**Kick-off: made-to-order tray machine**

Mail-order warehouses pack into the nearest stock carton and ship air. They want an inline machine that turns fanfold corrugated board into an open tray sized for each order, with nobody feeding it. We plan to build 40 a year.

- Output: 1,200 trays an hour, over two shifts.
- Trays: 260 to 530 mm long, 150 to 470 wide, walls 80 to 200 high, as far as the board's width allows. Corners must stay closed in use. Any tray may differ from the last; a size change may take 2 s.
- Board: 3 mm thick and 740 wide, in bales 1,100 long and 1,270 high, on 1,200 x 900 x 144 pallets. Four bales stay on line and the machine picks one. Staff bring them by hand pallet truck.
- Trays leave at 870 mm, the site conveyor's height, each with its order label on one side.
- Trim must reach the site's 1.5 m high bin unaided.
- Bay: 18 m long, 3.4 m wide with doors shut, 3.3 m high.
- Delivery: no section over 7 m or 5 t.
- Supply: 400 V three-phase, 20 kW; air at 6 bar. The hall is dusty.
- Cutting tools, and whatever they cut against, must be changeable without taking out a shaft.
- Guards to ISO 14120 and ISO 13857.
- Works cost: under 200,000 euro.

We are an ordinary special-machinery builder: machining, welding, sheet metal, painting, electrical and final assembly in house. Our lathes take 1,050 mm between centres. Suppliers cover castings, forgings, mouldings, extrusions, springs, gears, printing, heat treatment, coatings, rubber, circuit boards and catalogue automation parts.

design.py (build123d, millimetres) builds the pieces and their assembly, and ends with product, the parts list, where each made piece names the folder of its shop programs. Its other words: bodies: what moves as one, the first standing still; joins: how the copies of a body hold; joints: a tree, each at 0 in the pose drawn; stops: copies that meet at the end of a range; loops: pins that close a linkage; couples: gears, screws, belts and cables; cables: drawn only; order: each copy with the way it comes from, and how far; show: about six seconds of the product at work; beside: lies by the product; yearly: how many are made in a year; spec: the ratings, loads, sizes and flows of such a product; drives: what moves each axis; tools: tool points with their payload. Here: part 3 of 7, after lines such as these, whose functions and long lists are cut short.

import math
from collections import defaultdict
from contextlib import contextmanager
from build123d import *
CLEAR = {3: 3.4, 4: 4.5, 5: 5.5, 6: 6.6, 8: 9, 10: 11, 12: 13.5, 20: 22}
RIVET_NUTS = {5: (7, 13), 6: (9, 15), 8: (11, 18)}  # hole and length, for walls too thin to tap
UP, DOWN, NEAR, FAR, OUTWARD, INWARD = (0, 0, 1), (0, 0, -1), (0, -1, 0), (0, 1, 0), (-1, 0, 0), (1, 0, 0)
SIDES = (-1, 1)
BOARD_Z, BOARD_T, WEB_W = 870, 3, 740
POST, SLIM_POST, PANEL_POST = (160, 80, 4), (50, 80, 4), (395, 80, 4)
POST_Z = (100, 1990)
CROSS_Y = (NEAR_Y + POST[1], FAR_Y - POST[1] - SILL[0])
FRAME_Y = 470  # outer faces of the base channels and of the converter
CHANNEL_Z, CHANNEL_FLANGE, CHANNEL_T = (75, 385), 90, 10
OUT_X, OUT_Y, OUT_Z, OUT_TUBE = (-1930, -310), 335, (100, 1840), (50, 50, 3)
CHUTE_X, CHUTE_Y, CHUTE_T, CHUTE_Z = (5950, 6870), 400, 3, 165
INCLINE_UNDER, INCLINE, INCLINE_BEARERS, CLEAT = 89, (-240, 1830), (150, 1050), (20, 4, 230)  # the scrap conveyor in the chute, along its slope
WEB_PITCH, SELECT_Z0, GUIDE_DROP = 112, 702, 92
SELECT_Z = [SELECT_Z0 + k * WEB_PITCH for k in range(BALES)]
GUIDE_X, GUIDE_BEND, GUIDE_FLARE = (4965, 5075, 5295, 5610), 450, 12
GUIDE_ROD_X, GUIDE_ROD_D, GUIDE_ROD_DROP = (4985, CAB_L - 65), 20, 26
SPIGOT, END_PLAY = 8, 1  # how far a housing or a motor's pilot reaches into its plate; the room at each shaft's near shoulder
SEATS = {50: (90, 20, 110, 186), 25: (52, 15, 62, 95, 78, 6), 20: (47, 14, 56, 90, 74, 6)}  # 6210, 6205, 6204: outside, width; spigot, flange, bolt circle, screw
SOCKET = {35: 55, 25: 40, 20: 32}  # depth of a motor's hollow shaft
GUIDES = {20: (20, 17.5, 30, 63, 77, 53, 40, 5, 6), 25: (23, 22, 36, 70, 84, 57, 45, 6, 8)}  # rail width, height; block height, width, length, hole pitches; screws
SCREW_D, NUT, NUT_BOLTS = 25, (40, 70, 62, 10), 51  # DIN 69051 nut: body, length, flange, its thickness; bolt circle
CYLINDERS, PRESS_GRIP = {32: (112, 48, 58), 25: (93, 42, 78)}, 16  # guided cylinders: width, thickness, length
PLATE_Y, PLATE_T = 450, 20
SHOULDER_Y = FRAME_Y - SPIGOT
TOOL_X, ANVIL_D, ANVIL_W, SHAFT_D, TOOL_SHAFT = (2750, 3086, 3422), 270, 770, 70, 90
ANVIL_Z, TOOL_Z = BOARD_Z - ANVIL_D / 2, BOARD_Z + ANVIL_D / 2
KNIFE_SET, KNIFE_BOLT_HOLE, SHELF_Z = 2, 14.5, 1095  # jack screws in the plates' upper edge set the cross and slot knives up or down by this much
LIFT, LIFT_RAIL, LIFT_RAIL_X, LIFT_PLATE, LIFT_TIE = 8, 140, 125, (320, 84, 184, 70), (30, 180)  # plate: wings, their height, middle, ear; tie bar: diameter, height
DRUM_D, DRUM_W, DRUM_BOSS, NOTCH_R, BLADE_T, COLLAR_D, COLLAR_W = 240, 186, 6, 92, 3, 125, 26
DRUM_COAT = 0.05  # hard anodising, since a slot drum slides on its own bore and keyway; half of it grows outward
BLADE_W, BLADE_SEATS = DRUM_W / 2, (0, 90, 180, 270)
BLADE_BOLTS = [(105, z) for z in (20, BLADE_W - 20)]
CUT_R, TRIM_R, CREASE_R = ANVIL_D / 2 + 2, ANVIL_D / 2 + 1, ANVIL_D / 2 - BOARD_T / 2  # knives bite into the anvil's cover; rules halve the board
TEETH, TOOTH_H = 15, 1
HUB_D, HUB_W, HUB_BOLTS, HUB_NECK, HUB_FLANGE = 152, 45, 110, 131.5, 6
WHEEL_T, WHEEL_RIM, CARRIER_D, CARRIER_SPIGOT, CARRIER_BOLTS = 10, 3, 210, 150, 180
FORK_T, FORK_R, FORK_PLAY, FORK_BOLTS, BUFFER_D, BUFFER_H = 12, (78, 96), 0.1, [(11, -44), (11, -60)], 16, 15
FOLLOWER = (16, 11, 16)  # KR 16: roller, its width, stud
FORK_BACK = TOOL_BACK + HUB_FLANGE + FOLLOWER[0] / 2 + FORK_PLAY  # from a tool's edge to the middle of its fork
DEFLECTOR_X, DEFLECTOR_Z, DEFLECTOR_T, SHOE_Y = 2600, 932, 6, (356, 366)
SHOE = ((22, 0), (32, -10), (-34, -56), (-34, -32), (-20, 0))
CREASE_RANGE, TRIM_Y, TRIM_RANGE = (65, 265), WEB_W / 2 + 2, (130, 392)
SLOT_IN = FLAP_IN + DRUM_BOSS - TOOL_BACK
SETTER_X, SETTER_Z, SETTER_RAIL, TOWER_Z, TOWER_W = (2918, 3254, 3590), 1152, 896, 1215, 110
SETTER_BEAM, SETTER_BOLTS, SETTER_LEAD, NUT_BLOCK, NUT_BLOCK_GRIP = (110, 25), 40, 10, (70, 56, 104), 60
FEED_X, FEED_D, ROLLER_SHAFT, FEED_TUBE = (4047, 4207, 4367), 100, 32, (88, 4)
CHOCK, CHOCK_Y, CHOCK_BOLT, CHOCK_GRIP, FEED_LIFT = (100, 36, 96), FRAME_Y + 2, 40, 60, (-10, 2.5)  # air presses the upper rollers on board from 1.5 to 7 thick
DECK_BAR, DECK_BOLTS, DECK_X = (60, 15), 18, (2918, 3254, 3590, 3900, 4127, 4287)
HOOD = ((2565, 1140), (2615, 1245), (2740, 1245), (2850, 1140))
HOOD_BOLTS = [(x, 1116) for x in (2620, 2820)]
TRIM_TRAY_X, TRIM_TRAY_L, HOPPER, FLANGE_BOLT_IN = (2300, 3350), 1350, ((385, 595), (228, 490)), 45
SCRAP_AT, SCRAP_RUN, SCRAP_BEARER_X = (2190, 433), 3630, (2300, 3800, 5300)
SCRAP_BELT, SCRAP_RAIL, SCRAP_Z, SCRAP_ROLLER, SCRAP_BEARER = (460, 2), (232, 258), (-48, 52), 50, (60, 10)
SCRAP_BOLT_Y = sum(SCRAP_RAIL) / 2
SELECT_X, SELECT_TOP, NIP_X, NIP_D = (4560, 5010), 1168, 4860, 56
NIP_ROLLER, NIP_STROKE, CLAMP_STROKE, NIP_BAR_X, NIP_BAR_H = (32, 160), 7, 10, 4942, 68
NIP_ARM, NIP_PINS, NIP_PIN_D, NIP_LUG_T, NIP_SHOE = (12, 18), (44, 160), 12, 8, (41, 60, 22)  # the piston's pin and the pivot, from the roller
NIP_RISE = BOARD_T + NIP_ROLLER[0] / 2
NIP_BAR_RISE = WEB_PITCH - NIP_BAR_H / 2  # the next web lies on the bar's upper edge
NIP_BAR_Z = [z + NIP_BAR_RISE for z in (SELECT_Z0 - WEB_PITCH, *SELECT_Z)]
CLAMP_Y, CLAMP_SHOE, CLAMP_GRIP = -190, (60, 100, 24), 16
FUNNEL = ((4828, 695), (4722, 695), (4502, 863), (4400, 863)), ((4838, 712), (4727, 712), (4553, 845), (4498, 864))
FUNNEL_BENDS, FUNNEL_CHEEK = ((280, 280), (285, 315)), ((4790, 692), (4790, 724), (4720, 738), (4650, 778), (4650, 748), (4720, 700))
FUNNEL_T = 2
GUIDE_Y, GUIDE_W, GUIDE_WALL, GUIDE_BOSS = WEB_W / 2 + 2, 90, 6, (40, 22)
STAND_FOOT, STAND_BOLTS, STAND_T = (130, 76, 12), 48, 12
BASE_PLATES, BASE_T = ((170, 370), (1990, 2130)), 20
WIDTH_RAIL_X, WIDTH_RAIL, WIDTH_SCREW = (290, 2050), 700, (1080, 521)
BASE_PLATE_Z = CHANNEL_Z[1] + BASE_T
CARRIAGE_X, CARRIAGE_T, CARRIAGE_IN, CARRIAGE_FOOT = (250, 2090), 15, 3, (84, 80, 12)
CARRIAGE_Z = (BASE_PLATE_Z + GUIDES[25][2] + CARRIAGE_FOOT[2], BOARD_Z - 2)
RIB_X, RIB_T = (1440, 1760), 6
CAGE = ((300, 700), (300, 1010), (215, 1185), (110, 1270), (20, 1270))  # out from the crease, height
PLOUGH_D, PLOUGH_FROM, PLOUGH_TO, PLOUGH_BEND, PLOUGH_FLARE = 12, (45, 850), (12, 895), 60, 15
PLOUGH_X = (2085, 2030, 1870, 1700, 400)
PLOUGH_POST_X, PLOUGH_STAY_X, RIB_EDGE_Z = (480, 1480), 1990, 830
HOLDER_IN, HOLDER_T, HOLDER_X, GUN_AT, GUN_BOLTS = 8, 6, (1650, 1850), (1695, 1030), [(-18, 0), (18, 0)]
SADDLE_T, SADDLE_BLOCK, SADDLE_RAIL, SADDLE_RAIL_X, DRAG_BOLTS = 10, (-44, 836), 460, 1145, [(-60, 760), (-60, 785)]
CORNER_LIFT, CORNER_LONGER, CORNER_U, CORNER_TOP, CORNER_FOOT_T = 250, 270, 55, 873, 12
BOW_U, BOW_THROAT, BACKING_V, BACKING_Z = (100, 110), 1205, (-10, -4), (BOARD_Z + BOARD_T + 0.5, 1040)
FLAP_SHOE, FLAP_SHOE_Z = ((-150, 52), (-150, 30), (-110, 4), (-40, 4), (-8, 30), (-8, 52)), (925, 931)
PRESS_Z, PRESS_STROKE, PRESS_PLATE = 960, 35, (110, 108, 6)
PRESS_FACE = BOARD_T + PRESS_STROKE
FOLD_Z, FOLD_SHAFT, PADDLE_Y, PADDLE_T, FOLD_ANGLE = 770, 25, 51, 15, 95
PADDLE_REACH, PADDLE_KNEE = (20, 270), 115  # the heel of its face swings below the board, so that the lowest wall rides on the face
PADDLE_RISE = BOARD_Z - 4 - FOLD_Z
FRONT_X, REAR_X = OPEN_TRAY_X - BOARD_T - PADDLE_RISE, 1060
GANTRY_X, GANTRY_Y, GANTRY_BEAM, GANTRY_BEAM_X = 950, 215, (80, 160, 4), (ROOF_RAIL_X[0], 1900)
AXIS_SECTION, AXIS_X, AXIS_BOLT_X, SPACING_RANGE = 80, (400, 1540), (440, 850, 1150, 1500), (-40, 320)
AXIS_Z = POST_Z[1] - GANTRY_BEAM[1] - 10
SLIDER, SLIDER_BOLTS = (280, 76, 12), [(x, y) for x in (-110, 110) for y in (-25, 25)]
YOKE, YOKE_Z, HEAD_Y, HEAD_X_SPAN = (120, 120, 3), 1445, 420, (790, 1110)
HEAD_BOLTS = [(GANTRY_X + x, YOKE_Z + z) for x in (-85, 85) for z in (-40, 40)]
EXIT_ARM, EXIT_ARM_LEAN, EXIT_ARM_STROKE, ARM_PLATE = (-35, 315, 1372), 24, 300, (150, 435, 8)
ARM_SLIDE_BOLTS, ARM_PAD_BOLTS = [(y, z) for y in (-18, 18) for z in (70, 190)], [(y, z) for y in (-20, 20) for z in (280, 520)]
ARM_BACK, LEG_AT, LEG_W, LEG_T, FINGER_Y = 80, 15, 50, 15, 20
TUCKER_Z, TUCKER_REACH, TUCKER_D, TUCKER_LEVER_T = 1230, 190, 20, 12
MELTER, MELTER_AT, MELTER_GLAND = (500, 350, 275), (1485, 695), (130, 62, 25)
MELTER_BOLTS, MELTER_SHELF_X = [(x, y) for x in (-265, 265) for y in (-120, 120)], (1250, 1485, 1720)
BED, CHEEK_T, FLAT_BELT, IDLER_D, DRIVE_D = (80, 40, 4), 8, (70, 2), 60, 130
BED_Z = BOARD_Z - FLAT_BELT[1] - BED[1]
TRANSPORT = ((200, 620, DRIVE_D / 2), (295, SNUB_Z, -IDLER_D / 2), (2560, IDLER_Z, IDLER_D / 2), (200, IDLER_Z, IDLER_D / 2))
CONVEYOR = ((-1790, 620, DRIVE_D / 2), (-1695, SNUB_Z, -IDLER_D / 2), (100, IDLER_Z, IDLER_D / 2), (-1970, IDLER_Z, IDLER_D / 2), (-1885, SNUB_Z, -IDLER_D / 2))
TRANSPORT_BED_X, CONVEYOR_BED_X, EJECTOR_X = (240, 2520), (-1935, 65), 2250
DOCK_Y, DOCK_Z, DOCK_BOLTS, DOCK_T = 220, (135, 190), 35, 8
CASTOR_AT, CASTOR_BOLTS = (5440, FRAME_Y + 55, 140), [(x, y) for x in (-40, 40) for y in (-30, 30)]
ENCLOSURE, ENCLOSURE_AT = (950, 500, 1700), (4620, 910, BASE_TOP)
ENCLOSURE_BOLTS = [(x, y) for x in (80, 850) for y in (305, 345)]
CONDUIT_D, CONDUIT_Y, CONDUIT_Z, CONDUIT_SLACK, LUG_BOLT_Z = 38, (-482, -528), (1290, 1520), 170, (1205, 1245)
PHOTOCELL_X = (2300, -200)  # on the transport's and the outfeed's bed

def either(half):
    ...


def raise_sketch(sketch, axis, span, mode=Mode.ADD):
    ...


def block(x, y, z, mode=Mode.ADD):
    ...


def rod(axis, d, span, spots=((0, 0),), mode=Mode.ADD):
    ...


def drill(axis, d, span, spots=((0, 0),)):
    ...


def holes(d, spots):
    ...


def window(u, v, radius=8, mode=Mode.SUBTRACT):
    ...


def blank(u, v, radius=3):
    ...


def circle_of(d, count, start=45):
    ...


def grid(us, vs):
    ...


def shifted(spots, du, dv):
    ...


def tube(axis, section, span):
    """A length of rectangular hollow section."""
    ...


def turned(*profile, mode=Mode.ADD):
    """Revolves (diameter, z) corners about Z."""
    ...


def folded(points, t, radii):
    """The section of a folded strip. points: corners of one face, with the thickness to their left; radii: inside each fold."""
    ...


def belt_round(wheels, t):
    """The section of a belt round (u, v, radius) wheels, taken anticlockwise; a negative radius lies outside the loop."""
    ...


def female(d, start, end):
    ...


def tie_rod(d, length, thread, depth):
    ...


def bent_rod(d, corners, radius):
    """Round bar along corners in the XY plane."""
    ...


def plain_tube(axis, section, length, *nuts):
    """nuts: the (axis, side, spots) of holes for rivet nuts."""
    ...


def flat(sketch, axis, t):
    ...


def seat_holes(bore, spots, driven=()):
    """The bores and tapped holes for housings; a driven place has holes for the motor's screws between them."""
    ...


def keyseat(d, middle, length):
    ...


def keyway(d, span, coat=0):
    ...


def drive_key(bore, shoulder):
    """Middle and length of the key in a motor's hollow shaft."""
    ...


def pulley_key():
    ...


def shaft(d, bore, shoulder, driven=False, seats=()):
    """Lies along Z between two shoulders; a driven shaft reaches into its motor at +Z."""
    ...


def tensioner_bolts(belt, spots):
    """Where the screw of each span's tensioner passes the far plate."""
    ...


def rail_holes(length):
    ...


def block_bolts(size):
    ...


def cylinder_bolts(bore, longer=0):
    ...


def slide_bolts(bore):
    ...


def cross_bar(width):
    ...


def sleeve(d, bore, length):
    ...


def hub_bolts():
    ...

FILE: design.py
def make_tool_drum():
    """Its boss fits the recess of the next drum, or takes a sliding hub. Each of the four seats holds two blades end to end."""
    low, high, bore = DRUM_BOSS, DRUM_BOSS + DRUM_W, TOOL_SHAFT + 0.1 + DRUM_COAT
    grooves = [corner for z in (low + 52, low + 123) for corner in ((DRUM_D, z), (DRUM_D - 16, z), (DRUM_D - 16, z + 11), (DRUM_D, z + 11))]
    with BuildPart() as drum:
        turned((bore + 2, 0), (HUB_D - 2, 0), (HUB_D, 1), (HUB_D, low), (DRUM_D - 4, low), (DRUM_D, low + 2), *grooves, (DRUM_D, high - 2), (DRUM_D - 4, high),
               (HUB_D + 1, high), (HUB_D + 1, DRUM_W), (bore + 2, DRUM_W), (bore, DRUM_W - 1), (bore, 1))
        keyway(TOOL_SHAFT, (0, high), DRUM_COAT)
        drill("Z", 8, (0, 22), hub_bolts())
        with PolarLocations(0, len(BLADE_SEATS)):
            with Locations((NOTCH_R, 0, 0)):
                Box(DRUM_D / 2, DRUM_D / 2, high, align=Align.MIN, mode=Mode.SUBTRACT)
            drill("Y", 6, (-20, 0), [(r, low + k * BLADE_W + z) for k in range(2) for r, z in BLADE_BOLTS])
    return drum.part


def blade_edge(reach, teeth):
    return [(reach - TOOTH_H * (1 - k % 2), BLADE_W * k / (2 * teeth)) for k in range(2 * teeth + 1)] if teeth else [(reach, 0), (reach, BLADE_W)]


def blade(reach, teeth=0):
    """Lies on its seat, y = 0."""
    with BuildSketch() as outline:
        Polygon((NOTCH_R, 0), *blade_edge(reach, teeth), (NOTCH_R, BLADE_W), align=None)
        holes(CLEAR[6], BLADE_BOLTS)
    raise_sketch(outline.sketch, "Y", (0, BLADE_T))


def knife_blank():
    with BuildPart() as strip:
        blade(CUT_R, TEETH)
    return strip.part


KNIFE_BEVEL = 25


def make_cross_knife():
    """The bevel follows the teeth, so that the gullets are as sharp as the points."""
    slope = Vector(-BLADE_T / math.tan(math.radians(KNIFE_BEVEL)), BLADE_T)
    with BuildPart() as knife:
        blade(CUT_R, TEETH)
        with BuildSketch(Plane.XZ):
            Polygon(*blade_edge(CUT_R, TEETH), (CUT_R + slope.length, BLADE_W), (CUT_R + slope.length, 0), align=None)
        extrude(amount=slope.length, dir=slope.normalized(), mode=Mode.SUBTRACT)
    return knife.part


def make_crease_rule():
    with BuildPart() as rule:
        blade(CREASE_R)
    return rule.part


def make_drum_collar():
    half, bore = COLLAR_W / 2, TOOL_SHAFT + 0.06
    with BuildPart() as collar:
        turned((bore + 1, -half), (COLLAR_D - 2, -half), (COLLAR_D, 1 - half), (COLLAR_D, half - 1), (COLLAR_D - 2, half), (bore + 1, half), (bore, half - 0.5), (bore, 0.5 - half))
        keyway(TOOL_SHAFT, either(half))
        drill("Y", 8, (0, COLLAR_D))
    return collar.part


def make_sliding_hub():
    """The tool is screwed to the face on z = 0; the fork's two rollers run in the groove."""
    bore, groove = TOOL_SHAFT + 0.1, (-HUB_FLANGE - FOLLOWER[0] - 2 * FORK_PLAY, -HUB_FLANGE)
    with BuildPart() as hub:
        turned((bore + 2, -HUB_W), (HUB_D - 2, -HUB_W), (HUB_D, 1 - HUB_W), (HUB_D, groove[0]), (HUB_NECK, groove[0]), (HUB_NECK, groove[1]), (HUB_D, groove[1]), (HUB_D, -0.5), (HUB_D - 1, 0),
               (bore + 2, 0), (bore, -1), (bore, 1 - HUB_W))
        keyway(TOOL_SHAFT, (-HUB_W, 0))
        drill("Z", CLEAR[8], (-HUB_W, 0), hub_bolts())
    return hub.part


def make_tool_carrier():
    seat, bore = WHEEL_T - WHEEL_RIM, TOOL_SHAFT + 0.1
    with BuildPart() as wheel:
        turned((bore + 1, 0), (CARRIER_D - 1, 0), (CARRIER_D, 0.5), (CARRIER_D, seat), (CARRIER_SPIGOT, seat), (CARRIER_SPIGOT, WHEEL_T), (bore + 1, WHEEL_T), (bore, WHEEL_T - 0.5), (bore, 0.5))
        keyway(TOOL_SHAFT, (0, WHEEL_T))
        drill("Z", 8, (0, WHEEL_T), hub_bolts())
        drill("Z", 6, (0, seat), circle_of(CARRIER_BOLTS, 6, 30))
    return wheel.part


def half_ring(radius):
    """Half of a split tool, which is changed without drawing the shaft."""
    with BuildSketch() as outline:
        Circle(radius)
        holes(CARRIER_SPIGOT + 0.2, [(0, 0)])
        holes(CLEAR[6], circle_of(CARRIER_BOLTS, 6, 30))
        with Locations((0, 0.1)):
            Rectangle(3 * radius, 2 * radius, align=(Align.CENTER, Align.MAX), mode=Mode.SUBTRACT)
    raise_sketch(outline.sketch, "Z", (WHEEL_T - WHEEL_RIM, WHEEL_T))


def make_crease_wheel():
    with BuildPart() as half:
        half_ring(CREASE_R)
    return half.part


TRIM_BEVEL = ((TRIM_R - 8, WHEEL_T - WHEEL_RIM), (TRIM_R, WHEEL_T - 0.1))


def trim_blank():
    with BuildPart() as half:
        half_ring(TRIM_R)
    return half.part


def make_trim_knife():
    (root, low), (edge, high) = TRIM_BEVEL
    with BuildPart() as half:
        half_ring(TRIM_R)
        turned((2 * root, low), (2 * edge + 2, low), (2 * edge + 2, high), (2 * edge, high), mode=Mode.SUBTRACT)
    return half.part


SETTER_OUT = NUT_BLOCK[1] / 2 + FORK_T / 2 - FORK_BACK  # from a tool's edge to the middle of its runner block
SLOT_RANGE = tuple(y - SLOT_IN for y in CREASE_RANGE)


def buffers(size, travel, out, ends=SIDES):
    """Where buffers stand beside a rail to end the travel of two blocks."""
    return [(GUIDES[size][0] / 2 + BUFFER_D / 2 + 1, side * (travel[end > 0] + out + end * (GUIDES[size][4] + BUFFER_D) / 2)) for end in ends for side in SIDES]


def setter_buffers():
    """The slot drums' buffers stand on the other side of the rail."""
    return [(-x, y) for x, y in buffers(20, SLOT_RANGE, SETTER_OUT)], buffers(20, CREASE_RANGE, SETTER_OUT), buffers(20, TRIM_RANGE, SETTER_OUT, [-1])


def make_buffer():
    with BuildPart() as pad:
        rod("Z", BUFFER_D, (0, BUFFER_H))
        rod("Z", 6, (-10, 0))
    return pad.part


def make_setter_beam():
    w, t = SETTER_BEAM
    with BuildPart() as beam:
        block(either(w / 2), either(FRAME_Y), (0, t))
        drill("Z", 5, (0, 16), rail_holes(SETTER_RAIL))
        drill("Z", 6, (0, 16), [(-x, y) for row in setter_buffers() for x, y in row])
        drill("Z", CLEAR[8], (0, t), grid(either(SETTER_BOLTS), either(PLATE_Y + PLATE_T / 2)))
    return beam.part


def make_nut_block():
    """Its origin lies on the screw's axis, in the face toward the machine's middle."""
    w, length, h = NUT_BLOCK
    top, bolts = TOWER_Z - GUIDES[20][2] - SETTER_Z, shifted(block_bolts(20), 0, length / 2)
    with BuildPart() as carrier:
        block(either(w / 2), (0, length), (top - h, top))
        drill("Y", NUT[0], (0, length))
        drill("Y", 6, (0, 18), circle_of(NUT_BOLTS, 4) + [(side * x, z) for x, z in FORK_BOLTS for side in SIDES])
        drill("Z", CLEAR[6], (top - h, top), bolts)
        drill("Z", 11, (top - h, top - NUT_BLOCK_GRIP), bolts)
    return carrier.part


FORK_AT = (TOOL_X[2] - SETTER_X[1], TOOL_Z - SETTER_Z)


def make_tool_fork():
    """Its origin lies on the screw's axis. It is open below, and leaves the hub room to lift."""
    (dx, dz), (inner, outer) = FORK_AT, FORK_R
    with BuildPart() as plate:
        with BuildSketch() as outline:
            Polygon((1, -34), (1, -72), (dx - outer, dz + 25), (dx - outer, dz - 12), (dx + outer, dz - 12), (dx + outer, dz + LIFT), (dx, dz + LIFT + outer - 1), (45, -34), align=None)
            with Locations((dx, dz + LIFT)):
                Circle(outer)
                Circle(inner, mode=Mode.SUBTRACT)
                Rectangle(2 * inner, 2 * outer, align=(Align.CENTER, Align.MAX), mode=Mode.SUBTRACT)
            with Locations((dx, dz - 12)):
                Rectangle(3 * outer, outer, align=(Align.CENTER, Align.MAX), mode=Mode.SUBTRACT)
            holes(CLEAR[6], FORK_BOLTS)
        flat(outline, "Y", FORK_T)
        drill("X", 6, (dx - outer, dx + outer), [(0, dz)])
    return plate.part


def make_cam_follower():
    d, w, stud = FOLLOWER
    with BuildPart() as follower:  # roller and stud are drawn as one
        turned((0, -stud), (6, -stud), (6, 0), (d - 4, 0), (d - 4, 1), (d, 1), (d, w + 1), (0, w + 1))
    return follower.part


def make_deflector_arm():
    """The origin lies under its cylinder; +Y points to the plate."""
    axis = PLATE_Y - CYLINDERS[25][1] / 2
    with BuildPart() as arm:
        with BuildSketch() as outline:
            blank(either(26), (SHOE_Y[0] - 4 - axis, 15))
            holes(CLEAR[6], slide_bolts(25))
        raise_sketch(outline.sketch, "Z", (0, DEFLECTOR_T))
    return arm.part


def make_deflector_shoe():
    """Lowered behind the cross cut, it turns the chopped trim down into the hopper; it stays up for a blank of full width."""
    with BuildPart() as shoe:
        with BuildSketch() as outline:
            Polygon(*SHOE, align=None)
            fillet(vertices(), 2)
        flat(outline, "Y", SHOE_Y[1] - SHOE_Y[0])
    return shoe.part


def make_upper_feed_shaft():
    return shaft(ROLLER_SHAFT, 25, CHOCK_Y + CHOCK[1] - SPIGOT)


def make_feed_chock():
    """Hangs on its cylinder's guided plate; +Y points away from the machine."""
    w, t, h = CHOCK
    bolts = grid(either(CHOCK_BOLT), [FRAME_Y + CYLINDERS[32][1] / 2 - CHOCK_Y - t / 2])
    with BuildPart() as chock:
        with BuildSketch() as outline:
            Rectangle(w, h)
            seat_holes(25, [(0, 0)])
        flat(outline, "Y", t)
        drill("Z", CLEAR[6], either(h / 2), bolts)
        drill("Z", 11, (-h / 2, h / 2 - CHOCK_GRIP), bolts)
    return chock.part


def make_lower_feed_shaft():
    return shaft(ROLLER_SHAFT, 25, SHOULDER_Y, False, [pulley_key()])


def make_driven_feed_shaft():
    return shaft(ROLLER_SHAFT, 25, SHOULDER_Y, True, [pulley_key()])


def make_feed_tube():
    return sleeve(FEED_TUBE[0], FEED_TUBE[0] - 2 * FEED_TUBE[1], ANVIL_W)


def make_feed_disc():
    return sleeve(FEED_TUBE[0] - 2 * FEED_TUBE[1] - 0.3, ROLLER_SHAFT + 0.3, 12)


def make_length_encoder():
    with BuildPart() as encoder:
        turned((0, 0), (SEATS[25][3], 0), (SEATS[25][3], 3), (58, 3), (58, 35), (0, 35))
        drill("Z", CLEAR[6], (0, 3), circle_of(SEATS[25][4], 4))
    return encoder.part


def make_encoder_magnet():
    with BuildPart() as magnet:
        rod("Z", 15, (0, 5))
    return magnet.part


def make_hood():
    with BuildPart() as sheet:
        raise_sketch(folded(HOOD, 2, 3), "Y", either(FRAME_Y))
    return sheet.part


def make_hood_cheek():
    with BuildPart() as cheek:
        with BuildSketch() as outline:
            Polygon(*shifted(HOOD[:2], -3, 2), *shifted(HOOD[2:], 3, 2), (HOOD[3][0] + 3, SHELF_Z + 5), (HOOD[0][0] - 3, SHELF_Z + 5), align=None)
            fillet(vertices(), 3)
            holes(CLEAR[6], HOOD_BOLTS)
        flat(outline, "Y", 3)
    return cheek.part

def make_trim_tray():
    """One side of the hopper under the tools."""
    (y, top), lip = HOPPER
    with BuildPart() as tray:
        raise_sketch(folded([lip, (y, top), (y, CHANNEL_Z[1]), (PLATE_Y, CHANNEL_Z[1])], 2, 3), "X", either(TRIM_TRAY_L / 2))
        drill("Z", CLEAR[10], (CHANNEL_Z[1], CHANNEL_Z[1] + 2), grid(either((TRIM_TRAY_X[1] - TRIM_TRAY_X[0]) / 2), [FRAME_Y - FLANGE_BOLT_IN]))
    return tray.part


def make_trim_baffle():
    (y, top), (lip, low) = HOPPER
    half = [(lip - 6, low), (y + 6, top - 8), (y + 6, 760)]
    with BuildPart() as sheet:
        with BuildSketch() as outline:
            Polygon(*half, *[(-u, v) for u, v in half[::-1]], align=None)
            fillet(vertices(), 3)
        flat(outline, "X", 2)
    return sheet.part


def scrap_bearer(half):
    with BuildPart() as bar:
        block(either(SCRAP_BEARER[0] / 2), either(half), (-SCRAP_BEARER[1], 0))
        drill("Z", CLEAR[8], (-SCRAP_BEARER[1], 0), grid([0], either(SCRAP_BOLT_Y)))
    return bar.part


def make_scrap_bearer():
    return scrap_bearer(FRAME_Y - CHANNEL_FLANGE)


def make_chute_bearer():
    return scrap_bearer(CHUTE_Y - CHUTE_T)


# Each scrap conveyor: its name, the distance of its rollers, its bearers from the first roller
SCRAP_CONVEYOR = "belt conveyor 460 wide, cut to length, with drum motor 24 V 50 W"
SCRAP = {"Scrap": (SCRAP_RUN, [x - SCRAP_AT[0] for x in SCRAP_BEARER_X]), "Incline": (INCLINE[1] - INCLINE[0], [s - INCLINE[0] for s in INCLINE_BEARERS])}


def scrap_threads(which):
    return [female(8, (x, y, SCRAP_Z[0]), (x, y, SCRAP_Z[0] + 16)) for x, y in grid(SCRAP[which][1], either(SCRAP_BOLT_Y))]


def make_scrap_frame(which):
    run, bearers = SCRAP[which]
    with BuildPart() as frame:
        for side in SIDES:
            block((-30, run + 30), (side * SCRAP_RAIL[0], side * SCRAP_RAIL[1]), SCRAP_Z)
        block((40, run - 40), either(SCRAP_RAIL[0]), (SCRAP_ROLLER / 2 - 3, SCRAP_ROLLER / 2 - 0.5))
        drill("Y", 12.1, either(SCRAP_RAIL[1] - 6), grid((0, run), [0]))
        drill("Z", 8, (SCRAP_Z[0], SCRAP_Z[0] + 16), grid(bearers, either(SCRAP_BOLT_Y)))
    return frame.part


def make_scrap_roller():
    with BuildPart() as drum:
        rod("Y", SCRAP_ROLLER, either(SCRAP_RAIL[0] - 0.5))
        rod("Y", 12, either(SCRAP_RAIL[1] - 6.5))
    return drum.part


def make_scrap_belt(which):
    (w, t), (h, thick, pitch), run, r = SCRAP_BELT, CLEAT, SCRAP[which][0], SCRAP_ROLLER / 2
    with BuildPart() as belt:
        raise_sketch(belt_round([(0, 0, r), (run, 0, r)], t), "Y", either(w / 2))
        if which == "Incline":
            for x, way in grid(range(pitch // 2, run, pitch), SIDES):
                block((x, x + thick), either(w / 2 - 20), (way * (r + t), way * (r + t + h - 1)))
    return belt.part


# Web selector

def make_stand_foot():
    with BuildPart() as foot:
        with BuildSketch():
            blank(either(STAND_FOOT[0] / 2), (FLANGE_BOLT_IN - STAND_FOOT[1], FLANGE_BOLT_IN), 6)
            holes(CLEAR[10], grid(either(STAND_BOLTS), [0]))
        extrude(amount=STAND_FOOT[2])
    return foot.part


def funnel_place(k):
    return Pos(Z=BOARD_Z + BOARD_T / 2) * Rot(X=180 * k) * Pos(Z=-BOARD_Z - BOARD_T / 2)


def funnel_bar():
    """Under the straight between the outer sheet's two bends."""
    (x0, z0), (x1, z1) = FUNNEL[0][1:3]
    return Pos((x0 + x1) / 2, 0, (z0 + z1) / 2) * Rot(Y=math.degrees(math.atan2(z1 - z0, x0 - x1))) * Pos(Z=-FUNNEL_T - DECK_BAR[1] / 2)


def funnel_bolts(k):
    return [spot(funnel_place(k) * funnel_bar(), dx, 0, 0)[::2] for dx in either(DECK_BOLTS)]


def make_select_plate():
    rollers = grid([NIP_X], [z - NIP_D / 2 for z in SELECT_Z])
    with BuildPart() as plate:
        with BuildSketch() as outline:
            blank(SELECT_X, (CHANNEL_Z[1] + STAND_FOOT[2], SELECT_TOP), 10)
            window((SELECT_X[0] + 40, SELECT_X[1] - 40), (440, 560), 15)
            window((NIP_X - 180, NIP_X - 70), (610, SELECT_TOP - 25), 12)
            window((NIP_X + 50, NIP_BAR_X - 6), (640, SELECT_TOP - 25), 12)
            holes(CLEAR[8], tensioner_bolts("Select belt", rollers))
            seat_holes(20, rollers, rollers[:1])
            holes(CLEAR[8], grid([NIP_BAR_X + DECK_BAR[1] / 2], [z + dz for z in NIP_BAR_Z for dz in either(DECK_BOLTS)]) + funnel_bolts(0) + funnel_bolts(1))
            holes(GUIDE_ROD_D + 0.3, grid([GUIDE_ROD_X[0]], [z - GUIDE_ROD_DROP for z in SELECT_Z]))
        flat(outline, "Y", PLATE_T)
    return plate.part


def make_select_shaft():
    return shaft(ROLLER_SHAFT, 20, SHOULDER_Y, False, [pulley_key()])


def make_driven_select_shaft():
    return shaft(ROLLER_SHAFT, 20, SHOULDER_Y, True, [pulley_key()])


def make_cylinder_bar():
    with BuildPart() as bar:
        cross_bar(NIP_BAR_H)
        drill("Z", 6, either(DECK_BAR[1]), grid([0], [y + dy for y in (0, CLAMP_Y) for dy, _ in cylinder_bolts(32)]))
        drill("Z", 4, either(DECK_BAR[1]), grid(either(12), [120]))
    return bar.part


def make_nip_arm():
    """One cheek of the lever that carries a pressure roller; its origin lies on the pivot."""
    (t, h), (pin, pivot) = NIP_ARM, NIP_PINS
    with BuildPart() as arm:
        with BuildSketch() as outline:
            with Locations((-pivot / 2, 0)):
                SlotCenterToCenter(pivot, h)
            holes(CLEAR[6], grid((-pivot, pin - pivot, 0), [0]))
        flat(outline, "Y", t)
    return arm.part


def make_nip_pin():
    return tie_rod(NIP_PIN_D, NIP_ROLLER[1], 6, 18)


def make_nip_lug():
    """Welded to the cylinder bar; its origin lies on the pivot."""
    root, low = NIP_BAR_X + DECK_BAR[1] - NIP_X - NIP_PINS[1], NIP_BAR_RISE - NIP_BAR_H / 2 - NIP_RISE
    with BuildPart() as lug:
        with BuildSketch() as outline:
            Polygon((root, low - 5), (-12, -11), (11, -11), (11, 11), (root, low + 30), align=None)
            fillet(vertices().group_by(Axis.X)[-1], 8)
            holes(NIP_PIN_D + 0.3, [(0, 0)])
        flat(outline, "Y", NIP_LUG_T)
    return lug.part


NIP_PIN_AT = (NIP_X + NIP_PINS[0] - NIP_BAR_X + CYLINDERS[32][1] / 2, -NIP_SHOE[2] / 2)


def make_nip_shoe():
    """Hangs from the piston's plate, and holds the lever's pin with room for its swing."""
    length, w, h = NIP_SHOE
    with BuildPart() as shoe:
        block((14 - length, 14), either(w / 2), (-h, 0))
        drill("Y", NIP_PIN_D + 0.5, either(w), [NIP_PIN_AT])
        drill("Z", CLEAR[6], (-h, 0), grid([0], either(20)))
        drill("Z", 11, (-h, -CLAMP_GRIP), grid([0], either(20)))
    return shoe.part


def make_clamp_shoe():
    """Hangs from its cylinder's plate, and holds a waiting web on the edge of the bar below."""
    length, w, h = CLAMP_SHOE
    with BuildPart() as shoe:
        block((-20, length - 20), either(w / 2), (-h, 0))
        drill("Z", CLEAR[6], (-h, 0), grid([0], either(20)))
        drill("Z", 11, (-h, -CLAMP_GRIP), grid([0], either(20)))
    return shoe.part


def funnel_sheet(k):
    with BuildPart() as sheet:
        raise_sketch(folded(FUNNEL[k][::1 - 2 * k], FUNNEL_T, FUNNEL_BENDS[k][::1 - 2 * k]), "Y", either(ANVIL_W / 2))
    return sheet.part


def make_funnel_cheek():
    with BuildPart() as cheek:
        with BuildSketch() as outline:
            Polygon(*FUNNEL_CHEEK, align=None)
            fillet(vertices(), 4)
        flat(outline, "Y", 3)
    return cheek.part


def make_lower_funnel():
    return funnel_sheet(0)


def make_upper_funnel():
    return funnel_sheet(1)


def guide_path(dx=0, dz=0):
    """The underside of a web in its guides, from the selector outward."""
    x0, x1, x2, x3 = (x - GUIDE_X[0] for x in GUIDE_X)
    return [(x0, dz), (x1 + dx, dz), (x2 + dx, GUIDE_DROP + dz), (x3, GUIDE_DROP + dz)]


def guide_strip(path, flare):
    with BuildPart() as strip:
        raise_sketch(folded([*path, (path[-1][0] + 40, path[-1][1] + flare)], 2, (GUIDE_BEND, GUIDE_BEND, GUIDE_FLARE)), "Y", either(GUIDE_W / 2))
    return strip.part


def make_lower_guide_strip():
    return guide_strip(guide_path(0.5, -2.5), -14)


def make_upper_guide_strip():
    return guide_strip(guide_path(-2, 9), 14)


def guide_rods():
    return [(x - GUIDE_X[0], z - GUIDE_ROD_DROP) for x, z in zip(GUIDE_ROD_X, (0, GUIDE_DROP))]


def make_guide_wall():
    with BuildPart() as wall:
        with BuildSketch() as outline:
            Polygon(*guide_path(10, -48), *guide_path(-4, 24)[::-1], align=None)
            fillet(vertices(), 6)
            holes(GUIDE_ROD_D + 0.3, guide_rods())
        flat(outline, "Y", GUIDE_WALL)
    return wall.part


def make_guide_boss():
    d, length = GUIDE_BOSS
    with BuildPart() as boss:
        turned((GUIDE_ROD_D + 0.2, 0), (d, 0), (d, length - 1), (d - 2, length), (GUIDE_ROD_D + 1.2, length), (GUIDE_ROD_D + 0.2, length - 0.5))
        drill("Y", 8, (0, d), [(0, length / 2)])
    return boss.part


def make_front_guide_rod():
    return tie_rod(GUIDE_ROD_D, 2 * FRAME_Y, 8, 24)


def make_rear_guide_rod():
    return tie_rod(GUIDE_ROD_D, 2 * (FRAME_Y + SLIM_POST[1]), 8, 24)


def make_photocell():
    with BuildPart() as cell:
        block(either(18), either(10), (0, 12))
        drill("Z", CLEAR[4], (0, 5), grid(either(12), [0]))
        drill("Z", 8, (5, 12), grid(either(12), [0]))
    return cell.part


# Conveyors

def bed(span, cell_x, vacuum=False):
    with BuildPart() as bar:
        tube("X", BED, (0, span[1] - span[0]))
        drill("Y", 4, (0, BED[0]), grid([cell_x - span[0] + dx for dx in either(12)], [0]))
        if vacuum:
            drill("Z", 2.5, (0, BED[1]), grid(range(50, EJECTOR_X - span[0] + 150, 100), [0]))
            drill("Y", 18, (-BED[0], 0), [(EJECTOR_X - span[0], 0)])
            drill("Y", 4, (-BED[0], 0), grid([EJECTOR_X - span[0] + dx for dx in either(22)], [0]))
    return bar.part


def make_transport_bed():
    return bed(TRANSPORT_BED_X, PHOTOCELL_X[0], True)


def make_conveyor_bed():
    return bed(CONVEYOR_BED_X, PHOTOCELL_X[1])


def make_bed_cap():
    with BuildPart() as cap:
        with BuildSketch() as outline:
            RectangleRounded(*BED[:2], 1.5 * BED[2])
        flat(outline, "X", 3)
    return cap.part


def make_ejector():
    with BuildPart() as ejector:
        block(either(30), either(13), (0, 6))
        rod("Z", 28, (0, 110))
        drill("Z", 16, (0, 100))
        drill("Z", CLEAR[4], (0, 6), grid(either(22), [0]))
    return ejector.part


def cheek(corners, idlers=(), snubs=(), drum=()):
    """A conveyor's side plate; the snub's slot sets the belt's tension."""
    with BuildPart() as plate:
        with BuildSketch() as outline:
            Polygon(*corners, align=None)
            fillet(vertices(), 6)
            if idlers:
                holes(CLEAR[6], [wheel[:2] for wheel in idlers])
            for x, z, _ in snubs:
                with Locations((x, z)):
                    SlotOverall(24, 8, rotation=90, mode=Mode.SUBTRACT)
            if drum:
                seat_holes(20, [drum[:2]], [drum[:2]])
        flat(outline, "Y", CHEEK_T)
    return plate.part


CHEEK_TOP = BOARD_Z - 4


def make_head_cheek():
    return cheek([(180, BASE_PLATE_Z), (235, BASE_PLATE_Z), (250, 570), (250, 670), (315, 745), (315, CHEEK_TOP), (180, CHEEK_TOP), (180, 700), (148, 660), (148, 575), (180, 540)],
                 TRANSPORT[3:], TRANSPORT[1:2], TRANSPORT[0])


def make_tail_cheek():
    return cheek([(2096, BASE_PLATE_Z), (2128, BASE_PLATE_Z), (2140, 770), (2180, BED_Z), (2180, CHEEK_TOP), (2040, CHEEK_TOP), (2040, BED_Z), (2080, 770), (2096, 480)])


def make_drive_cheek():
    return cheek([(-1850, 560), (-1730, 560), (-1670, 745), (-1670, CHEEK_TOP), (-1990, CHEEK_TOP), (-1990, 815), (-1910, 745), (-1870, 745)], CONVEYOR[3:4], CONVEYOR[1::3], CONVEYOR[0])


def make_nose_cheek():
    return cheek([(0, BED_Z), (80, 815), (120, 815), (120, CHEEK_TOP), (0, CHEEK_TOP)], CONVEYOR[2:3])


DRUM_SHOULDER = BED[0] / 2 + CHEEK_T - SPIGOT


def make_drum_shaft():
    return shaft(FOLD_SHAFT, 20, DRUM_SHOULDER, True, [(0, 32)])


def make_drive_drum():
    half, bore = FLAT_BELT[0] / 2 + 1, FOLD_SHAFT + 0.04
    with BuildPart() as drum:  # crowned, so that the belt tracks
        turned((bore + 1, -half), (DRIVE_D - 3, -half), (DRIVE_D - 1, 1 - half), (DRIVE_D, -12), (DRIVE_D, 12), (DRIVE_D - 1, half - 1), (DRIVE_D - 3, half), (bore + 1, half), (bore, half - 0.5), (bore, 0.5 - half))
        keyway(FOLD_SHAFT, either(half))
        drill("Y", 8, (-32, 0))
        drill("Y", CLEAR[8], (-DRIVE_D, -32))
    return drum.part


def make_flat_belt(wheels):
    with BuildPart() as belt:  # the transport belt's holes, suction pockets and the groove in its back that joins them are left out
        raise_sketch(belt_round(wheels, FLAT_BELT[1]), "Y", either(FLAT_BELT[0] / 2))
    return belt.part


def make_docking_strut():
    return plain_tube("X", (40, 30, 3), -OUT_X[1] - DOCK_T)


def make_docking_plate():
    with BuildPart() as plate:
        with BuildSketch() as outline:
            RectangleRounded(2 * DOCK_BOLTS + 30, 36, 4)
            holes(CLEAR[8], grid(either(DOCK_BOLTS), [0]))
        flat(outline, "X", DOCK_T)
    return plate.part


def make_castor_pad():
    with BuildPart() as pad:
        with BuildSketch():
            RectangleRounded(120, 2 * (CASTOR_AT[1] - FRAME_Y), 6)
            holes(8, CASTOR_BOLTS)
        extrude(amount=12)
    return pad.part


CASTOR = "machine castor 100 x 44, 800 kg"


def make_castor_fork():
    with BuildPart() as fork:
        block(either(52), either(42), (-6, 0))
        rod("Z", 60, (-24, -6))
        block((-28, 28), either(29), (-92, -20))
        block(either(60), either(23), (-100, -26), Mode.SUBTRACT)
        rod("Y", 12, either(32), [(0, -78)])
        drill("Z", CLEAR[8], (-6, 0), CASTOR_BOLTS)
    return fork.part


def make_castor_wheel():
    with BuildPart() as wheel:
        turned((12.1, -22), (92, -22), (100, -17), (100, 17), (92, 22), (12.1, 22))
    return wheel.part


# Side folder

def width_buffers():
    return [(-x, y) for x, y in buffers(25, CREASE_RANGE, CARRIAGE_T / 2 - CARRIAGE_IN)]


def base_plate(k):
    x0, x1 = BASE_PLATES[k]
    with BuildPart() as plate:
        with BuildSketch():
            blank((0, x1 - x0), either(FRAME_Y), 8)
            holes(CLEAR[10], grid((30, x1 - x0 - 30), either(FRAME_Y - FLANGE_BOLT_IN)))
            holes(6, shifted(rail_holes(WIDTH_RAIL), WIDTH_RAIL_X[k] - x0, 0))
            holes(6, shifted(width_buffers(), WIDTH_RAIL_X[k] - x0, 0))
        extrude(amount=BASE_T)
    return plate.part


def make_head_base_plate():
    return base_plate(0)


def make_tail_base_plate():
    return base_plate(1)


def stand(z):
    """Carries a housing or a motor at the height z; the origin lies on the floor under it."""
    with BuildPart() as plate:
        with BuildSketch() as outline:
            blank(either(30), (CHANNEL_Z[1] + STAND_FOOT[2], z), 2)
            with Locations((0, z)):
                Circle(50)
            seat_holes(20, [(0, z)], [(0, z)])
        flat(outline, "Y", STAND_T)
    return plate.part


def make_screw_stand():
    return stand(WIDTH_SCREW[1])


def make_folder_stand():
    return stand(FOLD_Z)


def make_carriage_plate():
    (x0, x1), (low, high), (x, z) = CARRIAGE_X, CARRIAGE_Z, WIDTH_SCREW
    with BuildPart() as plate:
        with BuildSketch() as outline:
            Polygon((x0, low), (x1, low), (x1, high - 30), (x1 - 80, high), (x0, high), align=None)
            fillet(vertices(), 4)
            for span in ((x0 + 90, RIB_X[0] - 20), (RIB_X[0] + 70, RIB_X[1] - 20), (RIB_X[1] + 30, PLOUGH_STAY_X - 30)):
                window(span, (low + 55, high - 50), 20)
            blank((x - 50, x + 50), (low, z + 45), 20)
            holes(NUT[0] + 0.3, [WIDTH_SCREW])
            holes(6, shifted(circle_of(NUT_BOLTS, 4), x, z))
            holes(5, [(SADDLE_RAIL_X + dx, SADDLE_BLOCK[1]) for _, dx in rail_holes(SADDLE_RAIL)])
        flat(outline, "Y", CARRIAGE_T)
    return plate.part


def make_carriage_foot():
    with BuildPart() as foot:
        with BuildSketch():
            RectangleRounded(*CARRIAGE_FOOT[:2], 5)
            holes(CLEAR[8], block_bolts(25))
        extrude(amount=CARRIAGE_FOOT[2])
    return foot.part


CARRIAGE_OUT = CARRIAGE_T - CARRIAGE_IN


def make_cage_rib():
    """Reaches round the board's edge; y is measured outward from the crease."""
    with BuildPart() as rib:
        with BuildSketch() as outline:
            Polygon((CARRIAGE_OUT, 640), (200, 640), *CAGE[:-1], (-HOLDER_IN, 1270), (-HOLDER_IN, 1200), (85, 1200), (170, 1130), (245, 990), (245, RIB_EDGE_Z), (CARRIAGE_OUT, RIB_EDGE_Z), align=None)
            fillet(vertices(), 4)
            window((45, 135), (680, 790), 12)
            window((170, 255), (715, 790), 12)
        flat(outline, "X", RIB_T)
    return rib.part


def make_cage_skin():
    half = (RIB_X[1] - RIB_X[0] + RIB_T) / 2
    with BuildPart() as skin:
        raise_sketch(folded(CAGE[::-1], 2, 3.9), "X", either(half))
        for (a, b), rows in zip(zip(CAGE, CAGE[1:]), (2, 1, 1, 1)):
            run = Vector(0, b[0] - a[0], b[1] - a[1])
            pitch = (run.length - 20) / rows
            with BuildSketch(Plane((0, *a), x_dir=INWARD, z_dir=Vector(INWARD).cross(run))):
                for side, row in grid(SIDES, range(rows)):
                    window((side * 12, side * (half - 24)), (20 + row * pitch, (row + 1) * pitch), 10, Mode.ADD)
            extrude(amount=3, both=True, mode=Mode.SUBTRACT)
    return skin.part


def make_blank_holder():
    """Its shoe ends upstream of the longest tray's rear wall."""
    (x0, x1), (heel, toe), low = RIB_X, HOLDER_X, BOARD_Z + BOARD_T + 3
    with BuildPart() as holder:
        with BuildSketch() as outline:
            Polygon((heel, low), (toe - 60, low), (toe, low + 30), (toe, low + 45), (x1 + 12, low + 60), (x1 + 12, 1270), (x0 - 12, 1270), (x0 - 12, 1200), (heel, 1090), align=None)
            fillet(vertices(), 5)
            window((heel + 25, x1 - 25), (low + 35, GUN_AT[1] - 25), 12)
            window((heel + 10, x1 - 25), (GUN_AT[1] + 70, 1235), 12)
            holes(5, shifted(GUN_BOLTS, *GUN_AT))
        flat(outline, "Y", HOLDER_T)
    return holder.part


def plough_points():
    """The rod's corners in its own plane, from the upstream end. Its tip dips under a drooping wall; it stands the wall up before the gun."""
    rise = round(math.dist(PLOUGH_FROM, PLOUGH_TO), 1)
    return [(x, y, 0) for x, y in zip(PLOUGH_X, (-PLOUGH_FLARE, 0, 0, rise, rise))]


def make_plough_rod():
    with BuildPart() as plough:
        bent_rod(PLOUGH_D, plough_points(), PLOUGH_BEND)
    return plough.part


def plough_bracket(corners):
    with BuildPart() as upright:
        with BuildSketch() as outline:
            Polygon(*corners, align=None)
            fillet(vertices(), 1)
        flat(outline, "X", RIB_T)
    return upright.part


def make_plough_post():
    (v, z), r = PLOUGH_TO, PLOUGH_D / 2
    return plough_bracket([(CARRIAGE_OUT, z - 70), (45, z - 70), (45, z + r), (v + r, z + r), (v + r, z - r - 2), (CARRIAGE_OUT, z - r - 8)])


def make_plough_stay():
    (v, z), r = PLOUGH_FROM, PLOUGH_D / 2
    return plough_bracket([(CARRIAGE_OUT, z - 60), (v + r, z - 25), (v + r, z - r), (CARRIAGE_OUT, z - r)])


PRESS_BODY = PRESS_FACE + PRESS_PLATE[2] + 12  # from the crease to the cylinder's nose


PRESS_U = BOW_U[0] - CYLINDERS[25][1] / 2
SADDLE_V = CARRIAGE_OUT + GUIDES[20][2]
CORNER_V = SADDLE_V + SADDLE_T + CYLINDERS[32][1] / 2
CORNER_FOOT_Z = CORNER_TOP + 12


def saddle_bolts():
    return [(v, u) for u, v in block_bolts(20)]


def make_saddle():
    """Carries a corner press; the front ones are fixed, and the rear ones run on a rail."""
    low, top, ledge = CORNER_TOP - CORNER_LONGER - 45, CARRIAGE_Z[1], FLAP_SHOE_Z[0]
    with BuildPart() as plate:
        with BuildSketch() as outline:
            Polygon((20, low), (90, low), (90, top), (-15, top), (-15, ledge), (-74, ledge), (-74, 745), (20, 660), align=None)
            fillet(vertices(), 4)
            holes(CLEAR[6], shifted(saddle_bolts(), *SADDLE_BLOCK))
            holes(6, DRAG_BOLTS + [(CORNER_U + u, CORNER_TOP - drop) for u, drop in cylinder_bolts(32, CORNER_LONGER)])
        flat(outline, "Y", SADDLE_T)
    return plate.part


def make_saddle_spacer():
    with BuildPart() as spacer:
        block(either(30), (0, GUIDES[20][2]), either(35))
        drill("Y", 6, (GUIDES[20][2] - 16, GUIDES[20][2]), saddle_bolts())
    return spacer.part


def make_drag_fork():
    """Straddles the rear folder's shaft, which takes the saddle along."""
    u = -BOARD_T - PADDLE_RISE
    with BuildPart() as fork:
        with BuildSketch() as outline:
            blank((u - 30, -50), (FOLD_Z - 20, FOLD_Z + 30))
            with Locations((u, FOLD_Z - 18)):
                SlotCenterToCenter(40, FOLD_SHAFT + 0.3, rotation=90, mode=Mode.SUBTRACT)
            holes(CLEAR[6], DRAG_BOLTS)
        flat(outline, "Y", 12)
    return fork.part


def make_flap_shoe():
    """Holds a flap more upright than the side wall, so that it swings in behind it."""
    with BuildPart() as shoe:
        with BuildSketch() as outline:
            Polygon(*FLAP_SHOE, align=None)
            fillet(vertices(), 6)
        flat(outline, "Z", FLAP_SHOE_Z[1] - FLAP_SHOE_Z[0])
    return shoe.part


def make_corner_foot():
    with BuildPart() as foot:
        with BuildSketch() as outline:
            blank((20, BOW_U[1]), (PRESS_BODY, PRESS_BODY + CYLINDERS[25][2]))
            holes(CLEAR[6], shifted(grid(either(20), [0]), CORNER_U, CORNER_V))
        flat(outline, "Z", CORNER_FOOT_T)
    return foot.part


def make_corner_bow():
    """Reaches over the side wall, so that the press works against the backing blade."""
    low, inner, outer, top = CORNER_FOOT_Z + CORNER_FOOT_T, BACKING_V[0], PRESS_BODY + CYLINDERS[25][2], BOW_THROAT + 50
    with BuildPart() as bow:
        with BuildSketch() as outline:
            Polygon((PRESS_BODY, low), (outer, low), (outer, PRESS_Z + 55), (100, PRESS_Z + 100), (100, top), (inner - 30, top), (inner - 30, BACKING_Z[0] + 6), (inner, BACKING_Z[0] + 6),
                    (inner, BOW_THROAT), (PRESS_BODY, BOW_THROAT), align=None)
            fillet(vertices(), 5)
            holes(6, [(PRESS_BODY + v, PRESS_Z + z) for z, v in cylinder_bolts(25)])
        flat(outline, "X", BOW_U[1] - BOW_U[0])
    return bow.part


def make_backing_blade():
    """Stands in the tray's corner: it holds the base down, the end wall folds round its edge, and the glued lap is pressed on its face."""
    with BuildPart() as plate:
        with BuildSketch() as outline:
            blank((0.5, BOW_U[1]), BACKING_Z)
        flat(outline, "Y", BACKING_V[1] - BACKING_V[0])
    return plate.part


def make_press_plate():
    """Its screws are sunk under the face that presses, which lies on z = 0."""
    w, h, t = PRESS_PLATE
    bolts = grid(either(16.5), [0])
    with BuildPart() as plate:
        with BuildSketch():
            blank(either(w / 2), (PRESS_U - BOARD_T - h, PRESS_U - BOARD_T), 10)
            holes(CLEAR[6], bolts)
        extrude(amount=t)
        drill("Z", 11, (0, 3.5), bolts)
    return plate.part


def make_glue_gun():
    with BuildPart() as gun:
        block(either(28), (-115, 20), (0, 36))
        rod("Z", 9, (-5, 0), [(0, -100)])
        rod("Y", 24, (20, 60), [(0, 18)])
        drill("Z", CLEAR[5], (0, 11), GUN_BOLTS)
        drill("Z", 10, (11, 36), GUN_BOLTS)
    return gun.part


def make_melter_shelf():
    x, y = MELTER_AT
    with BuildPart() as shelf:
        with BuildSketch():
            blank(either(290), (FRAME_Y - CHANNEL_FLANGE - y, MELTER[1] / 2), 10)
            holes(8, MELTER_BOLTS)
            holes(CLEAR[10], shifted(grid(MELTER_SHELF_X, [FRAME_Y - FLANGE_BOLT_IN]), -x, -y))
        extrude(amount=8)
    return shelf.part


def make_melter():
    length, w, h = MELTER
    with BuildPart() as unit:
        block(either(length / 2), either(w / 2), (0, h - 15))
        chamfer(unit.edges().group_by(Axis.Z)[-1], 18)
        block((-200, 20), either(120), (0, h))
        block(either(280), either(140), (0, 5))
        rod("X", 24, (length / 2, length / 2 + MELTER_GLAND[2]), [MELTER_GLAND[:2]])
        drill("Z", CLEAR[8], (0, 5), MELTER_BOLTS)
    return unit.part


# End folders

def make_front_shaft():
    return shaft(FOLD_SHAFT, 20, SHOULDER_Y, True, [(0, 125)])


def make_rear_shaft():
    return shaft(FOLD_SHAFT, 20, HEAD_Y + PLATE_T - SPIGOT, True, [(0, 125)])


def make_paddle():
    with BuildPart() as paddle:
        add(paddle_blank())
        keyway(FOLD_SHAFT, either(PADDLE_T))
        drill("Y", 8, (-30, 0))
    return paddle.part


def paddle_blank():
    """Reaches toward +X, with its face up."""
    near, far = PADDLE_REACH
    with BuildPart() as paddle:
        with BuildSketch() as outline:
            Polygon((-26, -26), (26, -26), (PADDLE_KNEE, PADDLE_RISE - 34), (far, PADDLE_RISE - 16), (far, PADDLE_RISE), (near, PADDLE_RISE), (-26, 18), align=None)
            fillet(vertices(), 7)
            holes(FOLD_SHAFT, [(0, 0)])
        flat(outline, "Z", PADDLE_T)
    return paddle.part


def make_gantry_beam():
    return plain_tube("X", GANTRY_BEAM, GANTRY_BEAM_X[1] - GANTRY_BEAM_X[0])


def make_axis_pad():
    with BuildPart() as pad:
        with BuildSketch():
            RectangleRounded(50, 130, 5)
            holes(8, grid([0], either(52)))
        extrude(amount=10)
    return pad.part


GANTRY_AXES = "belt axis 80 with its guide axis, stroke 360, servo gearmotor 1 kW 400 V, 5:1, absolute encoder"


def make_axis(driven):
    """Hangs from z = 0; its slider runs between two end buffers."""
    half, ends = AXIS_SECTION / 2, [GANTRY_X + travel + side * SLIDER[0] / 2 for side, travel in zip(SIDES, SPACING_RANGE)]
    with BuildPart() as axis:
        block(AXIS_X, either(half), (-AXIS_SECTION, 0))
        block(ends, either(10.05), (-AXIS_SECTION, 30 - AXIS_SECTION), Mode.SUBTRACT)
        block(ends, either(25.05), (9.95 - AXIS_SECTION, 30.05 - AXIS_SECTION), Mode.SUBTRACT)
        for x in AXIS_BOLT_X:
            block((x - 20, x + 20), either(62), (-10, 0))
        drill("Z", CLEAR[8], (-10, 0), grid(AXIS_BOLT_X, either(52)))
        if driven:
            block((AXIS_X[0] - 90, AXIS_X[0]), either(half), (-AXIS_SECTION - 5, 0))
            block((AXIS_X[0] - 85, AXIS_X[0] - 5), (half, half + 230), (-AXIS_SECTION - 2, -2))
    return axis.part


def slider_holes():
    return [female(8, (x, y, -SLIDER[2]), (x, y, 0)) for x, y in SLIDER_BOLTS]


def make_slider():
    length, w, t = SLIDER
    with BuildPart() as slider:
        block(either(length / 2), either(w / 2), (-t, -1))
        block(either(length / 2), either(10), (-1, 10))
        block(either(length / 2), either(25), (10, 30))
        drill("Z", 8, (-t, -1), SLIDER_BOLTS)
    return slider.part


HANGER_Z = AXIS_Z - AXIS_SECTION - SLIDER[2] - 10


def make_hanger_pad():
    with BuildPart() as pad:
        with BuildSketch():
            RectangleRounded(*SLIDER[:2], 6)
            holes(CLEAR[8], SLIDER_BOLTS)
        extrude(amount=10)
    return pad.part


def make_hanger():
    with BuildPart() as plate:
        with BuildSketch() as outline:
            half = [(80, YOKE_Z - YOKE[1] / 2 - 25), (80, YOKE_Z + 70), (SLIDER[0] / 2, YOKE_Z + 110), (SLIDER[0] / 2, HANGER_Z)]
            Polygon(*half, *[(-x, z) for x, z in half[::-1]], align=None)
            fillet(vertices(), 4)
            with Locations((0, YOKE_Z)):
                RectangleRounded(YOKE[0] + 0.3, YOKE[1] + 0.3, 1.5 * YOKE[2], mode=Mode.SUBTRACT)
            for side in SIDES:
                window((side * 18, side * 105), (YOKE_Z + 125, HANGER_Z - 35))
        flat(outline, "Y", 8)
    return plate.part


def make_yoke():
    with BuildPart() as bar:
        tube("Y", YOKE, either(HEAD_Y - 12))
    return bar.part


def make_yoke_flange():
    with BuildPart() as flange:
        with BuildSketch() as outline:
            RectangleRounded(210, YOKE[1], 6)
            holes(10, shifted(HEAD_BOLTS, -GANTRY_X, -YOKE_Z))
        flat(outline, "Y", 12)
    return flange.part


def make_head_plate():
    x0, x1 = HEAD_X_SPAN
    top = YOKE_Z + YOKE[1] / 2
    with BuildPart() as plate:
        with BuildSketch() as outline:
            Polygon((x0, 850), (REAR_X - 60, 820), (REAR_X - 60, FOLD_Z - 55), (x1, FOLD_Z - 55), (x1, top), (x0 + 40, top), (x0 + 40, 1300), (x0, 1270), align=None)
            fillet(vertices(), 10)
            for z in (900, 1060):
                window((x0 + 35, x0 + 125), (z, z + 120), 12)
            window((x1 - 110, x1 - 60), (900, 1250), 12)
            seat_holes(20, [(REAR_X, FOLD_Z)], [(REAR_X, FOLD_Z)])
            holes(CLEAR[10], HEAD_BOLTS)
        flat(outline, "Y", PLATE_T)
        drill("X", 6, (x0, x0 + 18), grid([0], LUG_BOLT_Z))
    return plate.part


# Exit arms: they lean over the exit, stop the tray square while its glue cools, and lift to let it pass

def arm_place(side):
    """Z runs up the arm; the slotted plate faces -X."""
    x, y, z = EXIT_ARM
    return Pos(x, side * y, z) * Rot(Y=-EXIT_ARM_LEAN)


def arm_point(x, z):
    at = (arm_place(1) * Pos(x, 0, z)).position
    return at.X, at.Z


def make_arm_bracket():
    with BuildPart() as bracket:
        with BuildSketch() as outline:
            Polygon(arm_point(ARM_BACK + 10, 250), (70, 1800), (70, POST_Z[1]), (0, POST_Z[1]), (-20, 1960), arm_point(ARM_BACK + 10, 550), align=None)
            with Locations((-25, 1830)):
                SlotOverall(170, 70, rotation=90 + EXIT_ARM_LEAN, mode=Mode.SUBTRACT)
        flat(outline, "Y", 10)
    return bracket.part


def make_arm_pad():
    with BuildPart() as pad:
        with BuildSketch() as outline:
            blank(either(35), (250, 550), 5)
            holes(CLEAR[6], ARM_PAD_BOLTS)
        flat(outline, "X", 10)
    return pad.part


ARM_AXIS = "screw axis 60, stroke 300, lead 20, with folded-back servo 400 W 400 V, brake, absolute encoder, motor on either side"
ARM_TOP = 750


def arm_axis_holes():
    return [female(6, (ARM_BACK, y, z), (ARM_BACK - 14, y, z)) for y, z in ARM_PAD_BOLTS]


def make_arm_axis(side):
    with BuildPart() as axis:
        block((20, ARM_BACK), either(30), (20, ARM_TOP))
        block((12, 98), (-side * 35, side * 125), (ARM_TOP, ARM_TOP + 38))
        block((20, 45), either(8.05), (50, 210 + EXIT_ARM_STROKE), Mode.SUBTRACT)
        block((29.95, 45.05), either(18.05), (50, 210 + EXIT_ARM_STROKE), Mode.SUBTRACT)
        drill("X", 6, (ARM_BACK - 14, ARM_BACK), ARM_PAD_BOLTS)
    return axis.part


def make_arm_motor():
    with BuildPart() as motor:
        with BuildSketch():
            Rectangle(80, 80)
            chamfer(vertices(), 9)
        extrude(amount=-270)
    return motor.part


def make_arm_cap():
    with BuildPart() as cap:
        with BuildSketch():
            RectangleRounded(86, 160, 8)
        extrude(amount=12)
    return cap.part


def arm_slider_holes():
    return [female(6, (ARM_PLATE[2], y, z), (19, y, z)) for y, z in ARM_SLIDE_BOLTS]


def make_arm_slider():
    with BuildPart() as slider:
        block((ARM_PLATE[2], 19), either(30), (50, 210))
        block((19, 30), either(8), (50, 210))
        block((30, 45), either(18), (50, 210))
        drill("X", 6, (ARM_PLATE[2], 19), ARM_SLIDE_BOLTS)
    return slider.part

def make_slotted_plate():
    w, h, t = ARM_PLATE
    with BuildPart() as plate:
        with BuildSketch() as outline:
            blank(either(w / 2), (0, h), 6)
            for side, span in grid(SIDES, ((20, 50), (85, 215), (240, 280), (300, 415))):
                window((side * 36, side * 58), span, 6)
            for span in ((95, 165), (240, 415)):
                window(either(12), span, 6)
            holes(CLEAR[6], ARM_SLIDE_BOLTS)
        raise_sketch(outline.sketch, "X", (0, t))
    return plate.part


def arm_leg(tucker):
    left, right = LEG_AT - LEG_W / 2, LEG_AT + LEG_W / 2
    with BuildPart() as leg:
        with BuildSketch() as outline:
            Polygon((left, BOARD_Z + 10), (right, BOARD_Z + 10), (right, 1385), arm_point(30, 90), arm_point(0, 90), arm_point(0, 0), (left, 1320), align=None)
            fillet(vertices(), 4)
            for span in ((945, 1050), (1070, 1165), (1295, 1345)):
                window((left + 14, right - 14), span, 6)
            if tucker:
                with Locations((LEG_AT, TUCKER_Z)):
                    Circle(48)
                seat_holes(20, [(LEG_AT, TUCKER_Z)], [(LEG_AT, TUCKER_Z)])
        flat(outline, "Y", LEG_T)
    return leg.part


def make_near_leg():
    return arm_leg(False)


def make_far_leg():
    return arm_leg(True)


LEG_Y = EXIT_ARM[1] + ARM_PLATE[0] / 2


def make_stop_finger():
    with BuildPart() as finger:
        with BuildSketch() as outline:
            RectangleRounded(LEG_Y - FINGER_Y, 45, 3)
            with GridLocations(85, 0, 3, 1):
                SlotOverall(65, 16, mode=Mode.SUBTRACT)
        flat(outline, "X", LEG_T)
    return finger.part


def make_tucker_shaft():
    """Its shoulder lies on z = 0; a key drives it, and retaining compound keeps it in the motor's hollow shaft."""
    length = SOCKET[20] - 1
    with BuildPart() as bar:
        turned((0, -30), (FOLD_SHAFT - 2, -30), (FOLD_SHAFT, -29), (FOLD_SHAFT, 0), (19.96, 0), (19.96, length - 1), (18, length), (0, length))
        keyseat(20, *drive_key(20, 0))
    return bar.part


def make_tucker_lever():
    with BuildPart() as lever:
        with BuildSketch() as outline:
            with Locations((0, -TUCKER_REACH / 2)):
                SlotCenterToCenter(TUCKER_REACH, 50, rotation=90)
            holes(FOLD_SHAFT + 0.2, [(0, 0)])
            holes(TUCKER_D + 0.2, [(0, -TUCKER_REACH)])
        flat(outline, "Z", TUCKER_LEVER_T)
    return lever.part


def make_tucker_rod():
    with BuildPart() as bar:
        rod("Z", TUCKER_D, (-LEG_Y + 30, TUCKER_LEVER_T / 2))
    return bar.part


# Electrics and air

def make_enclosure_bearer():
    with BuildPart() as bar:
        tube("Y", (60, 60, 4), (0, CROSS_Y[1] - FRAME_Y))
        drill("Z", RIVET_NUTS[8][0], (0, 40), [(0, ENCLOSURE_AT[1] + y - FRAME_Y) for _, y in ENCLOSURE_BOLTS[:2]])
    return bar.part
